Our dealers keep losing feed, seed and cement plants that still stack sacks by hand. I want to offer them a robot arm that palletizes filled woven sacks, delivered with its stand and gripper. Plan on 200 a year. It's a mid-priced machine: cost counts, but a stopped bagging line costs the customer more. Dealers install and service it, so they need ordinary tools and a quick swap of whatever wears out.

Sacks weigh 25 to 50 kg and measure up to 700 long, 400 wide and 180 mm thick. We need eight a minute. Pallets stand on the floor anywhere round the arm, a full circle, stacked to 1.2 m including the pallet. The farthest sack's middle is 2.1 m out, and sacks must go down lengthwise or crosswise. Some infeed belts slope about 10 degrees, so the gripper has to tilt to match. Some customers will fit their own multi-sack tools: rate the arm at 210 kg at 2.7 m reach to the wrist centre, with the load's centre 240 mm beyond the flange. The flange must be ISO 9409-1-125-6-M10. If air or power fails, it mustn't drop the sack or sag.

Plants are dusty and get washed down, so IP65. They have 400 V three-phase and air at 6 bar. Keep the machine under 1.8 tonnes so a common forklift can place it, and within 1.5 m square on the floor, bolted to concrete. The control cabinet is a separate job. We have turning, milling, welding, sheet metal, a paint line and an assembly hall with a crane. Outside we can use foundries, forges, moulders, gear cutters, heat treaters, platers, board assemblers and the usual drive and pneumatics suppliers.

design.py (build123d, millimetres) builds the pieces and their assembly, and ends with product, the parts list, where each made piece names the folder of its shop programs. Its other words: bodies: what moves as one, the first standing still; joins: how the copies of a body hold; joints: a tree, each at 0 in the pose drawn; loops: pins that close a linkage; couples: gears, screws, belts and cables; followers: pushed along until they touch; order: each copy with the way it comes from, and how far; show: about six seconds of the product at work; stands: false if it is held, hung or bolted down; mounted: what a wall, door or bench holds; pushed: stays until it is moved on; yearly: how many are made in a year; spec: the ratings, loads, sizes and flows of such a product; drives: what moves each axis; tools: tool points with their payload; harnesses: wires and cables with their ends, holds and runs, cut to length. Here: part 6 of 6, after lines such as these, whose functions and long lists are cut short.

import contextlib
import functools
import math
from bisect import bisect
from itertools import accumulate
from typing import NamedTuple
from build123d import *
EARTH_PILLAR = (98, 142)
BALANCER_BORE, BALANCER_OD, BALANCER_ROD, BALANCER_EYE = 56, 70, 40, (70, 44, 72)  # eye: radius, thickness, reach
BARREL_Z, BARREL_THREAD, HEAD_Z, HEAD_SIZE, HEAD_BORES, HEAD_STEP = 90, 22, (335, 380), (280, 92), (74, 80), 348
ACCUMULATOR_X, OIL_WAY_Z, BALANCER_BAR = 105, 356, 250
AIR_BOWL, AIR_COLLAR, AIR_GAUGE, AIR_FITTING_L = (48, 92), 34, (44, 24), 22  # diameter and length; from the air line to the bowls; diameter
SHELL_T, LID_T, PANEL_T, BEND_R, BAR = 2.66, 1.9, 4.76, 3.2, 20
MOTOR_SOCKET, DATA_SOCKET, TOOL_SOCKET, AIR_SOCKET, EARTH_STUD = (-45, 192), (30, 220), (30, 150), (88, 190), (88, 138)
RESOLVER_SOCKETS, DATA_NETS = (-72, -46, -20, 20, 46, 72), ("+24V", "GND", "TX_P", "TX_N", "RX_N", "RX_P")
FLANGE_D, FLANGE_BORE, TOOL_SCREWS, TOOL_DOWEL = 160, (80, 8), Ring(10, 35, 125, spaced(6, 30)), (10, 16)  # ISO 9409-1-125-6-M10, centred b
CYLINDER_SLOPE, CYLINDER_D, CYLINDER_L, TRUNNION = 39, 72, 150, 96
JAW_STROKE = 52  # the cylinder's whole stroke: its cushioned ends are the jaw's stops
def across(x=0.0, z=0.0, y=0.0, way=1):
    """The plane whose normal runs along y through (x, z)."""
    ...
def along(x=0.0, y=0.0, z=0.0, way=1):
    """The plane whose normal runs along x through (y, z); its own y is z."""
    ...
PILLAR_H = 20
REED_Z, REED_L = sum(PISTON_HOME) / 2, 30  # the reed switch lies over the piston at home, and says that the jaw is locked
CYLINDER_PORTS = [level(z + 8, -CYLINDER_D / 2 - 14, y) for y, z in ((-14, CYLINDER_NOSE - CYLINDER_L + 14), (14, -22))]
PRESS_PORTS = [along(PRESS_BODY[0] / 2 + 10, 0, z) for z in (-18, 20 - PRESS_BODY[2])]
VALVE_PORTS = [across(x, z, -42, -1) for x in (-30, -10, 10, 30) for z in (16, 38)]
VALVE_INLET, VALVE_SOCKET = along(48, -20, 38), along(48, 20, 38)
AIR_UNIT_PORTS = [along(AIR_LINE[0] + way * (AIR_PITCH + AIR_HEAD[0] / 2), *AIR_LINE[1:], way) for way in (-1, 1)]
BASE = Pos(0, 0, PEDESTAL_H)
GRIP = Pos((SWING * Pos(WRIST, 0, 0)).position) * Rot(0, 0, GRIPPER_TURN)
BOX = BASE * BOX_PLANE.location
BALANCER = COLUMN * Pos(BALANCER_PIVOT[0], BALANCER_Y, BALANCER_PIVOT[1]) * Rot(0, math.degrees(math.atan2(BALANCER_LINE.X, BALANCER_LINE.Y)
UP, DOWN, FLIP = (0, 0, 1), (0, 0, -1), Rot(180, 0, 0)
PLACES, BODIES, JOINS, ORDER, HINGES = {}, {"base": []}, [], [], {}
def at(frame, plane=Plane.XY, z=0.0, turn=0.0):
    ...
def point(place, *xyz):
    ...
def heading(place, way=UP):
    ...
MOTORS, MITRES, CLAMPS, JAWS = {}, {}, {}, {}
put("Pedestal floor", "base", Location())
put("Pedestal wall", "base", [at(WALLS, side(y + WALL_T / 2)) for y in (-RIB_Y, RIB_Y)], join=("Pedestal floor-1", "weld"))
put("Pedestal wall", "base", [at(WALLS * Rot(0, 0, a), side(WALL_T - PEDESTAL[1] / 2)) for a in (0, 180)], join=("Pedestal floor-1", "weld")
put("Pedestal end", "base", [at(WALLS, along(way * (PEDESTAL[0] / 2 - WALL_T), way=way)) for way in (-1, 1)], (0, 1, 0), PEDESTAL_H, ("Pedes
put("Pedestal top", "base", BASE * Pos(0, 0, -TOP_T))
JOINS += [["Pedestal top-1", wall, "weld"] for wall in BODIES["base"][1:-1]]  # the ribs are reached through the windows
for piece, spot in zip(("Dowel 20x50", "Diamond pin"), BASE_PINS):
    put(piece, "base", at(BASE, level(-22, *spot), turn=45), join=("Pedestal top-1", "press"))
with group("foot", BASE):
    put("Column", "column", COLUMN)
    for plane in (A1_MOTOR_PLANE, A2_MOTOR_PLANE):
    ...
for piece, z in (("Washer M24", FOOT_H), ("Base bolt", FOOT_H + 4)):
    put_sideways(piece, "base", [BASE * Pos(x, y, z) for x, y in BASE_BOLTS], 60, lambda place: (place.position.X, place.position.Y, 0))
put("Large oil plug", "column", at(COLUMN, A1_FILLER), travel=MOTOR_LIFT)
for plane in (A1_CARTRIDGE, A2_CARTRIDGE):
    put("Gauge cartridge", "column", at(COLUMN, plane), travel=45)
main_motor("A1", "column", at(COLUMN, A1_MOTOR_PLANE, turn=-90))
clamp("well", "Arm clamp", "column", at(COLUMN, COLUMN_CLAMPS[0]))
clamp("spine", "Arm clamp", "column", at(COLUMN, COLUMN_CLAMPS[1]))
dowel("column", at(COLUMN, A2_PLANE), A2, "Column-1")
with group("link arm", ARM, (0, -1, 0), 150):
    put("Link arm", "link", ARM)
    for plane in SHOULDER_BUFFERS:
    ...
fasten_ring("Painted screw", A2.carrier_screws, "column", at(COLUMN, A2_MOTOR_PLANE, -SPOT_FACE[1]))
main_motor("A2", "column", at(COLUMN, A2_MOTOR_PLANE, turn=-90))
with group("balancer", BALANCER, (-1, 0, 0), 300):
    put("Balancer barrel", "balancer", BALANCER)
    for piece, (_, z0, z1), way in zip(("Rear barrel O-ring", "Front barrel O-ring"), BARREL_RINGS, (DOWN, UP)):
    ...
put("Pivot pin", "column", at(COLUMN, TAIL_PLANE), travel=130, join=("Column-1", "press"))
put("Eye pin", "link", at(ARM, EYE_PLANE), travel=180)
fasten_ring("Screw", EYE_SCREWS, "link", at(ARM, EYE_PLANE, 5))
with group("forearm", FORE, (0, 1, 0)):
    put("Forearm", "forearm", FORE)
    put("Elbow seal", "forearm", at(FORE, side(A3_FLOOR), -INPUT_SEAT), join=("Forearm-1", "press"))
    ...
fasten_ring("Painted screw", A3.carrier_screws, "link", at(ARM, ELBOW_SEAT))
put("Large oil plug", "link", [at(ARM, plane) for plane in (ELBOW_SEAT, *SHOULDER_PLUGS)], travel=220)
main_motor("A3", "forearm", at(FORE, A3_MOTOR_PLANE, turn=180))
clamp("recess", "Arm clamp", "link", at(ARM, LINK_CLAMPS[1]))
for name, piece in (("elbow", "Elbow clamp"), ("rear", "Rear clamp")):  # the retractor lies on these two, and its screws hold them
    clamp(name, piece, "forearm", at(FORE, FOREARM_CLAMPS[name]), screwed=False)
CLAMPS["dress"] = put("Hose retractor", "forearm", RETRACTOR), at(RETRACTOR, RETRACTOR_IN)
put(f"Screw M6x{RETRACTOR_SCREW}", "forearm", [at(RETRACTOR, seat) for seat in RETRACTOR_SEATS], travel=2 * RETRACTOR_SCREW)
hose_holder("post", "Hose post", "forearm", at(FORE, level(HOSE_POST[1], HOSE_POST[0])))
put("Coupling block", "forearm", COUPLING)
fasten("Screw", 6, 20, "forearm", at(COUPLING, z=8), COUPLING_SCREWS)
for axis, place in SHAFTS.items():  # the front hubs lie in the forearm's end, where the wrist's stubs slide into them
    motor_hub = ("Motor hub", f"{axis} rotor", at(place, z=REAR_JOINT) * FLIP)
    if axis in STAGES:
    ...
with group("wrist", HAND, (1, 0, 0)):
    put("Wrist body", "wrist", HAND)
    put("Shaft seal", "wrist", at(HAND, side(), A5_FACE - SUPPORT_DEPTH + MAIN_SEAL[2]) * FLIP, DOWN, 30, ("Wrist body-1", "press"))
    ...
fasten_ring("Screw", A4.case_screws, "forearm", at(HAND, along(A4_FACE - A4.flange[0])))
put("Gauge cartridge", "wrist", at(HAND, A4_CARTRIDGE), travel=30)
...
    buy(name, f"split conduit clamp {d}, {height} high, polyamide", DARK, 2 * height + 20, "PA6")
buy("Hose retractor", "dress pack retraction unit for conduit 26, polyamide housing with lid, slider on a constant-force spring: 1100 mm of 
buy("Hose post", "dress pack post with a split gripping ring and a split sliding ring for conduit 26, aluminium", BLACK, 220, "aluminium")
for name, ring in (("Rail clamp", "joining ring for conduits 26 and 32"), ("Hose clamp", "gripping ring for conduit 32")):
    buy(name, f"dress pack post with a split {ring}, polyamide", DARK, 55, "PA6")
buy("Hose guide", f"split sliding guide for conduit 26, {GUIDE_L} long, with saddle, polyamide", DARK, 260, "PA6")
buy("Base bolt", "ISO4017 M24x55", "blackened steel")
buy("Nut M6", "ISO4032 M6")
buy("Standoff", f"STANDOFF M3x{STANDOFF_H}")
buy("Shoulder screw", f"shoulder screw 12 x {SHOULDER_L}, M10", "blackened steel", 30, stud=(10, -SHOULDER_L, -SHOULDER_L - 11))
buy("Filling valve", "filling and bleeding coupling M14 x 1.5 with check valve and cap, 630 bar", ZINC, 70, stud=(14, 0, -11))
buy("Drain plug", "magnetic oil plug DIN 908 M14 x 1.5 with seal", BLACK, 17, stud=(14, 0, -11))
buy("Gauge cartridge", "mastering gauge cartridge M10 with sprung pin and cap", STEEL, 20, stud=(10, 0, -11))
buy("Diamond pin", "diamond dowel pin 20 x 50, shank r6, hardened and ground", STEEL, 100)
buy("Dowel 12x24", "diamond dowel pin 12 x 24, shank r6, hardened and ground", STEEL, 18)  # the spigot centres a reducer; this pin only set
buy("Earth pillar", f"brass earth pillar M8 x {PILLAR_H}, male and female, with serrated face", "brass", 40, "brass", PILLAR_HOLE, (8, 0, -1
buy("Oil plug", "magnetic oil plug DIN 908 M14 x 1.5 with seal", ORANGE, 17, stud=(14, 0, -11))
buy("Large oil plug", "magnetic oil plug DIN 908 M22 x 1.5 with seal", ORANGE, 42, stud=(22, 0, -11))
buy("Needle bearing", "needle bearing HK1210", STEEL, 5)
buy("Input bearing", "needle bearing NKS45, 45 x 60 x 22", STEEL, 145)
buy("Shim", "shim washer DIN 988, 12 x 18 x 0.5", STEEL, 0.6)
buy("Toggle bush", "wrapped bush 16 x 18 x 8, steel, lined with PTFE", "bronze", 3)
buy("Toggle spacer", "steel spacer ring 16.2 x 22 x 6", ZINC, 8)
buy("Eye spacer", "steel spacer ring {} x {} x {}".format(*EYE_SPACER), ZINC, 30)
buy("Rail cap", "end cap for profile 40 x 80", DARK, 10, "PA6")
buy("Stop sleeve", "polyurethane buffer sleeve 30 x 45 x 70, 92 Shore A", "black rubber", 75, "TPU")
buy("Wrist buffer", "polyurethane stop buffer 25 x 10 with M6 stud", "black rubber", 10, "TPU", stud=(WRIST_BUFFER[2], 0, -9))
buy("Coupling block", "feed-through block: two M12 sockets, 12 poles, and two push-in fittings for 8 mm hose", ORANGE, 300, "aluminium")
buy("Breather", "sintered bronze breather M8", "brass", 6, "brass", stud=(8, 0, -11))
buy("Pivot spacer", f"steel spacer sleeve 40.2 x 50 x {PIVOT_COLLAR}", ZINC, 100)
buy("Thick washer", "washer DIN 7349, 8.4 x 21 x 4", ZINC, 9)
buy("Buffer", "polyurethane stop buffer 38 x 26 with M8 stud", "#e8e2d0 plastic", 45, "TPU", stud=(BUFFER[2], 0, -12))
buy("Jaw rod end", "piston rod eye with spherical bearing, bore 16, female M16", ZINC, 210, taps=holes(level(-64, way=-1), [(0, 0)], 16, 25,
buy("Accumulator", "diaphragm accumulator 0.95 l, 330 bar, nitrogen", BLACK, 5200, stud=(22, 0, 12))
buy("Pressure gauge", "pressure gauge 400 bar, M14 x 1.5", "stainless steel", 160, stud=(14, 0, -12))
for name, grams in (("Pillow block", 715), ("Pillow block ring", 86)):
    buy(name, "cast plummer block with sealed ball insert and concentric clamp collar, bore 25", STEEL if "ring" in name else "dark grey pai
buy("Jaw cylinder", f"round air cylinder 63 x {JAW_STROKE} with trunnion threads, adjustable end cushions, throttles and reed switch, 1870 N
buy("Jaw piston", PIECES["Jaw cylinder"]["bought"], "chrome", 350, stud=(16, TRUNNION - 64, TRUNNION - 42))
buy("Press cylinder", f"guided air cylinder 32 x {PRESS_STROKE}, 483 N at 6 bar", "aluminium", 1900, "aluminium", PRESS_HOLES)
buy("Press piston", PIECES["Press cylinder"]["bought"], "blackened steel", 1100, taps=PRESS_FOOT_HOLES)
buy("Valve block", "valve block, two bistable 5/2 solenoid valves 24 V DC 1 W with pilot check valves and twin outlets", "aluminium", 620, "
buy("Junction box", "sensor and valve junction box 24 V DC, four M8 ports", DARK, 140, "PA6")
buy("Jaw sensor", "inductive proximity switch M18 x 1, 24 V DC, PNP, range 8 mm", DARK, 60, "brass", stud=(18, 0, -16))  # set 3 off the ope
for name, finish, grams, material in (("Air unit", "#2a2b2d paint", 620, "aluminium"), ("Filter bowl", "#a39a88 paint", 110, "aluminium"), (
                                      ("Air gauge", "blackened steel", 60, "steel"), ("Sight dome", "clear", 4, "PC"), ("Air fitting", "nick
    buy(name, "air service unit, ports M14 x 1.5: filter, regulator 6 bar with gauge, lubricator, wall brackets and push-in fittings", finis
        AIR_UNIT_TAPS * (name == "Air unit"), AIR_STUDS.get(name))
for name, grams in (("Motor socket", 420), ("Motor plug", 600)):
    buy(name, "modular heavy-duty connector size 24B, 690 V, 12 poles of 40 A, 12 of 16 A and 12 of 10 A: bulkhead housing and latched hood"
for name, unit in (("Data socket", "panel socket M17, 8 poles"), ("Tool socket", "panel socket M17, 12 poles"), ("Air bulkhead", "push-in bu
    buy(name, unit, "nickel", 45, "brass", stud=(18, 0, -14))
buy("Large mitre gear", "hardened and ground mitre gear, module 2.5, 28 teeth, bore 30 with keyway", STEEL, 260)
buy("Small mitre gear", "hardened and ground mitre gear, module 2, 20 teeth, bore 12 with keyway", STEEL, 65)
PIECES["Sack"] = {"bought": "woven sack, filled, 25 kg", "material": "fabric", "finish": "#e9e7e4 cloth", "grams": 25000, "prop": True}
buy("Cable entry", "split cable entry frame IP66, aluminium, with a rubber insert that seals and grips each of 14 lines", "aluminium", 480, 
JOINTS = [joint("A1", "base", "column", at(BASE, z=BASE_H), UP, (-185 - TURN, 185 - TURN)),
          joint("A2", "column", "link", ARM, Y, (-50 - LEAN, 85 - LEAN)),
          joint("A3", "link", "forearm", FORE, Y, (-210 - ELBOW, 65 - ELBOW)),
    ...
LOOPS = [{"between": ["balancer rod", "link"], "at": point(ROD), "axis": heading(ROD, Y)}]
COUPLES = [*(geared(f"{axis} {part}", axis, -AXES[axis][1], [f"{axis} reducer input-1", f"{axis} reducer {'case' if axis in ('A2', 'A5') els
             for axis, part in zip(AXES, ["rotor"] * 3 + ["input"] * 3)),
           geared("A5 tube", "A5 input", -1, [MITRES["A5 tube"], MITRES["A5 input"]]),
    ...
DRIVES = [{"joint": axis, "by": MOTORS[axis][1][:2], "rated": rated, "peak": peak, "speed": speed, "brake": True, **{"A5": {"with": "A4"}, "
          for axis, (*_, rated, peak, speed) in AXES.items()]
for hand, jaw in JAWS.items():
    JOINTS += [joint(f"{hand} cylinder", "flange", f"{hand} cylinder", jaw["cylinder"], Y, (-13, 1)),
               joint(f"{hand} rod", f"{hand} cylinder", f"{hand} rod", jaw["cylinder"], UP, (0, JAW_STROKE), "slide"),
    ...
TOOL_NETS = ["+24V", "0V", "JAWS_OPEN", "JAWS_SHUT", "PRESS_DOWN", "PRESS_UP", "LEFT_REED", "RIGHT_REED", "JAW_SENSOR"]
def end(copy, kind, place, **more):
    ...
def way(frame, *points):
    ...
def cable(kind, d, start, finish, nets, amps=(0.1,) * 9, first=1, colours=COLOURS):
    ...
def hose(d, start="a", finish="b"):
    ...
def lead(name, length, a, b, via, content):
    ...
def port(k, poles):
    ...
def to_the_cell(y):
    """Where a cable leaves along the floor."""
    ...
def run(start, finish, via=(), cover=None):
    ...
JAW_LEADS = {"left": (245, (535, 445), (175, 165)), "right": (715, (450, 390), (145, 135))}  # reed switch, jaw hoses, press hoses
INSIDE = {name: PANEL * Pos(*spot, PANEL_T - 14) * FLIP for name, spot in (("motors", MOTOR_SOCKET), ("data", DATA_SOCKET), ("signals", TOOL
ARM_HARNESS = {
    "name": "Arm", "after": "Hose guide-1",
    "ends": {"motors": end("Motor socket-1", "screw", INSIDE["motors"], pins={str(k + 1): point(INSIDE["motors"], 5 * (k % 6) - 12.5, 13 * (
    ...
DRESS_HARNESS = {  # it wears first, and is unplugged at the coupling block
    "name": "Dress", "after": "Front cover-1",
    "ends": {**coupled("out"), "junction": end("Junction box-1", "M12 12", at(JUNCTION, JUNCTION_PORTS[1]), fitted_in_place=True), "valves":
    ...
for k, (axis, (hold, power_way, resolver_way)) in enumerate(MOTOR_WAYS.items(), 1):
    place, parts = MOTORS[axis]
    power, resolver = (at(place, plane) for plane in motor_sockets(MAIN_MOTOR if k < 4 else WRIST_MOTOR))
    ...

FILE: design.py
HARNESSES = [
    ARM_HARNESS, DRESS_HARNESS,
    {"name": "Data", "after": "@panel", "ends": {"socket": end("Data socket-1", "solder", INSIDE["data"], pitch=3), "J7": {"board": "Resolver board-1", "ref": "J7"}},
     "runs": [run("socket", "J7", cover="twisted")], "wires": [[net, f"socket.{k}", f"J7.{k}", f"AWG24 {colour}", 0.3] for k, (net, colour) in enumerate(zip(DATA_NETS, "red black white green yellow grey".split()), 1)]},
    lead("Motor cable", 830, end("Motor socket-1", "heavy-duty 36", at(PANEL * Pos(*MOTOR_SOCKET, PANEL_T), across(0, 68, -88, -1)), drawn="Motor plug-1"), to_the_cell(45),
         way(BASE, (-640, 45, 0), (-660, 45, -330)), {"kind": "ready-made motor cable", "d": 26, "from": "a", "to": "b"}),
    lead("Data cable", 980, end("Data socket-1", "M17 8", PANEL * Pos(*DATA_SOCKET, PANEL_T + 22)), to_the_cell(-10),
         way(BASE, (-675, -22, 200), (-690, -10, -330)), {"kind": "ready-made data cable", "d": 9, "from": "a", "to": "b"}),
    lead("Tool cable", 890, end("Tool socket-1", "M17 12", PANEL * Pos(*TOOL_SOCKET, PANEL_T + 22)), to_the_cell(-40),
         way(BASE, (-665, -38, 120), (-675, -40, -330)), {"kind": "ready-made control cable", "d": 8, "from": "a", "to": "b"}),
    lead("Shop air", 900, end("Air fitting-1", "fitting", at(AIR_UNIT, AIR_UNIT_PORTS[0], AIR_FITTING_L)), to_the_cell(120), way(AIR_UNIT, (-250, -10, 50), (-300, -110, 65), (-220, -260, 100), (-140, -400, 190)), hose(10)),
    {"name": "Earth", "after": "@panel", "ends": {"stud": end(EARTH_SCREW, "ring M6", at(PANEL, along(*EARTH_STUD, PANEL_T)), row=heading(PANEL)), "cabinet": to_the_cell(-80)},
     "runs": [["stud", 930, *way(BASE, (-560, -165, 130), (-620, -130, 0), (-660, -90, -330)), "cabinet"]], "wires": [["PE", "stud.1", "cabinet.1", "10 mm2 green-yellow"]]},
    {"name": "Bond", "after": "@panel",
     "ends": {"stud": end(EARTH_SCREW, "ring M6", at(PANEL, across(EARTH_STUD[0], 0, EARTH_STUD[1], -1)), row=heading(PANEL, DOWN)),
              "base": end(BOND_SCREW, "ring M8", at(BOX, across(EARTH_PILLAR[0], SHELL_T + PILLAR_H, EARTH_PILLAR[1], -1)), row=heading(BOX))},
     "runs": [["stud", 245, *way(BOX, (92, 70, 150), (96, 70, 65)), "base"]], "wires": [["PE", "stud.1", "base.1", "10 mm2 green-yellow"]]},
    lead("Air supply", 400, end("Air fitting-2", "fitting", at(AIR_UNIT, AIR_UNIT_PORTS[1], AIR_FITTING_L)), end("Air bulkhead-1", "fitting", PANEL * Pos(*AIR_SOCKET, PANEL_T + 22)),
         way(BASE, (-570, -160, 10), (-615, -115, 185)), hose(8)),
    lead("Valve cable", 405, port(3, 5), end("Valve block-1", "M8 5", at(VALVES, VALVE_SOCKET)),
         way(GRIP, (-190, -30, -38), (-115, 0, -38), (-75, 60, -130), (-80, 130, -172)), cable("5x0.25 cable", 4.8, "a", "b", TOOL_NETS[1:6])),
    lead("Sensor cable", 160, port(0, 3), end("Jaw sensor-1", "lead", at(SENSOR, z=72)),
         way(GRIP, (-345, -135, -5), (-330, -175, 0)), cable("3x0.25 cable", 4.3, "a", "b", [*TOOL_NETS[:2], "JAW_SENSOR"]))]
for k, (hand, jaw) in enumerate(JAWS.items()):
    reed, jaw_hoses, press_hoses = JAW_LEADS[hand]
    HARNESSES.append(lead(f"{hand} reed switch", reed, port(2 + 2 * k, 3), end(jaw["ram"][0], "lead", jaw["cylinder"] * Pos(0, -CYLINDER_D / 2 - 5, REED_Z - REED_L / 2) * FLIP),
                          way(GRIP, (-140, -25, -38), (140, 25, -38)) * k + way(jaw["cylinder"], (-70, -50, -45), (-35, -50, -135)), cable("3x0.14 cable", 3, "a", "b", [*TOOL_NETS[:2], f"{hand.upper()}_REED"])))
    for n in (0, 1):
        HARNESSES += [lead(f"{hand} jaw hose {n + 1}", jaw_hoses[n], end(jaw["ram"][0], "fitting", at(jaw["cylinder"], CYLINDER_PORTS[n])), end("Valve block-1", "fitting", at(VALVES, VALVE_PORTS[2 - 2 * k + n])),
                           way(jaw["half"], (-160, CYLINDER_PORTS[n].origin.Y, -38), (-100, CYLINDER_PORTS[n].origin.Y, -42)), hose(6)),
                      lead(f"{hand} press hose {n + 1}", press_hoses[n], end(jaw["presser"][0], "fitting", at(jaw["press"], PRESS_PORTS[n])), end("Valve block-1", "fitting", at(VALVES, VALVE_PORTS[6 - 2 * k + n])), [], hose(6))]

product = {
    "name": "Sack palletizing robot",
    "yearly": 200,
    "pieces": PIECES,
    "bodies": BODIES,
    "joins": JOINS,
    "joints": JOINTS,
    "loops": LOOPS,
    "couples": COUPLES,
    "followers": [{"joint": "A1 stop", "between": ["Stop sleeve-1", "A1 reducer case-1"], "pushed": True}],
    "drives": DRIVES,
    "tools": [{"on": "Tool flange-1", "at": point(GRIP, 0, 0, -240), "payload_kg": 210}],  # the arm's rating, of which the gripper is part; the gripper takes sacks up to 50 kg
    "order": ORDER,
    "harnesses": HARNESSES,
    "stands": False,
    "mounted": ["Pedestal floor-1"],
    "show": [{"move": {"A1": 35, "A2": -25, "A3": 5, "A4": 12, "A5": 20, "A6": 40, "left press": 113, "right press": 113}, "seconds": 1.2},
             {"move": {"A1": 120, "A2": 22, "A3": 8, "A4": 0, "A5": -30, "A6": 120}, "seconds": 1.6},
             {"move": {"left rod": JAW_STROKE, "right rod": JAW_STROKE}, "seconds": 0.6},
             {"move": {"sack": 150, "left press": 0, "right press": 0}, "seconds": 0.4},
             {"move": {"A1": 0, "A2": 0, "A3": 0, "A5": 0, "A6": 0, "sack": 0}, "seconds": 1.7},
             {"move": {"left rod": 0, "right rod": 0}, "seconds": 0.6}],
    "spec": {"grams": 1595000, "volts": 400, "ip": 65, "mates": [["Tool flange-1", f"PCD {TOOL_SCREWS.pcd}"]], "loads": [{"in": "Balancer barrel-1", "bar": BALANCER_BAR}],
             "flows": [{"of": "oil", "bar": BALANCER_BAR, "in": point(BALANCER, (BALANCER_BORE + BALANCER_ROD) / 4, 0, HEAD_Z[0]), "out": point(BALANCER, ACCUMULATOR_X, 0, OIL_WAY_Z)}]},
}
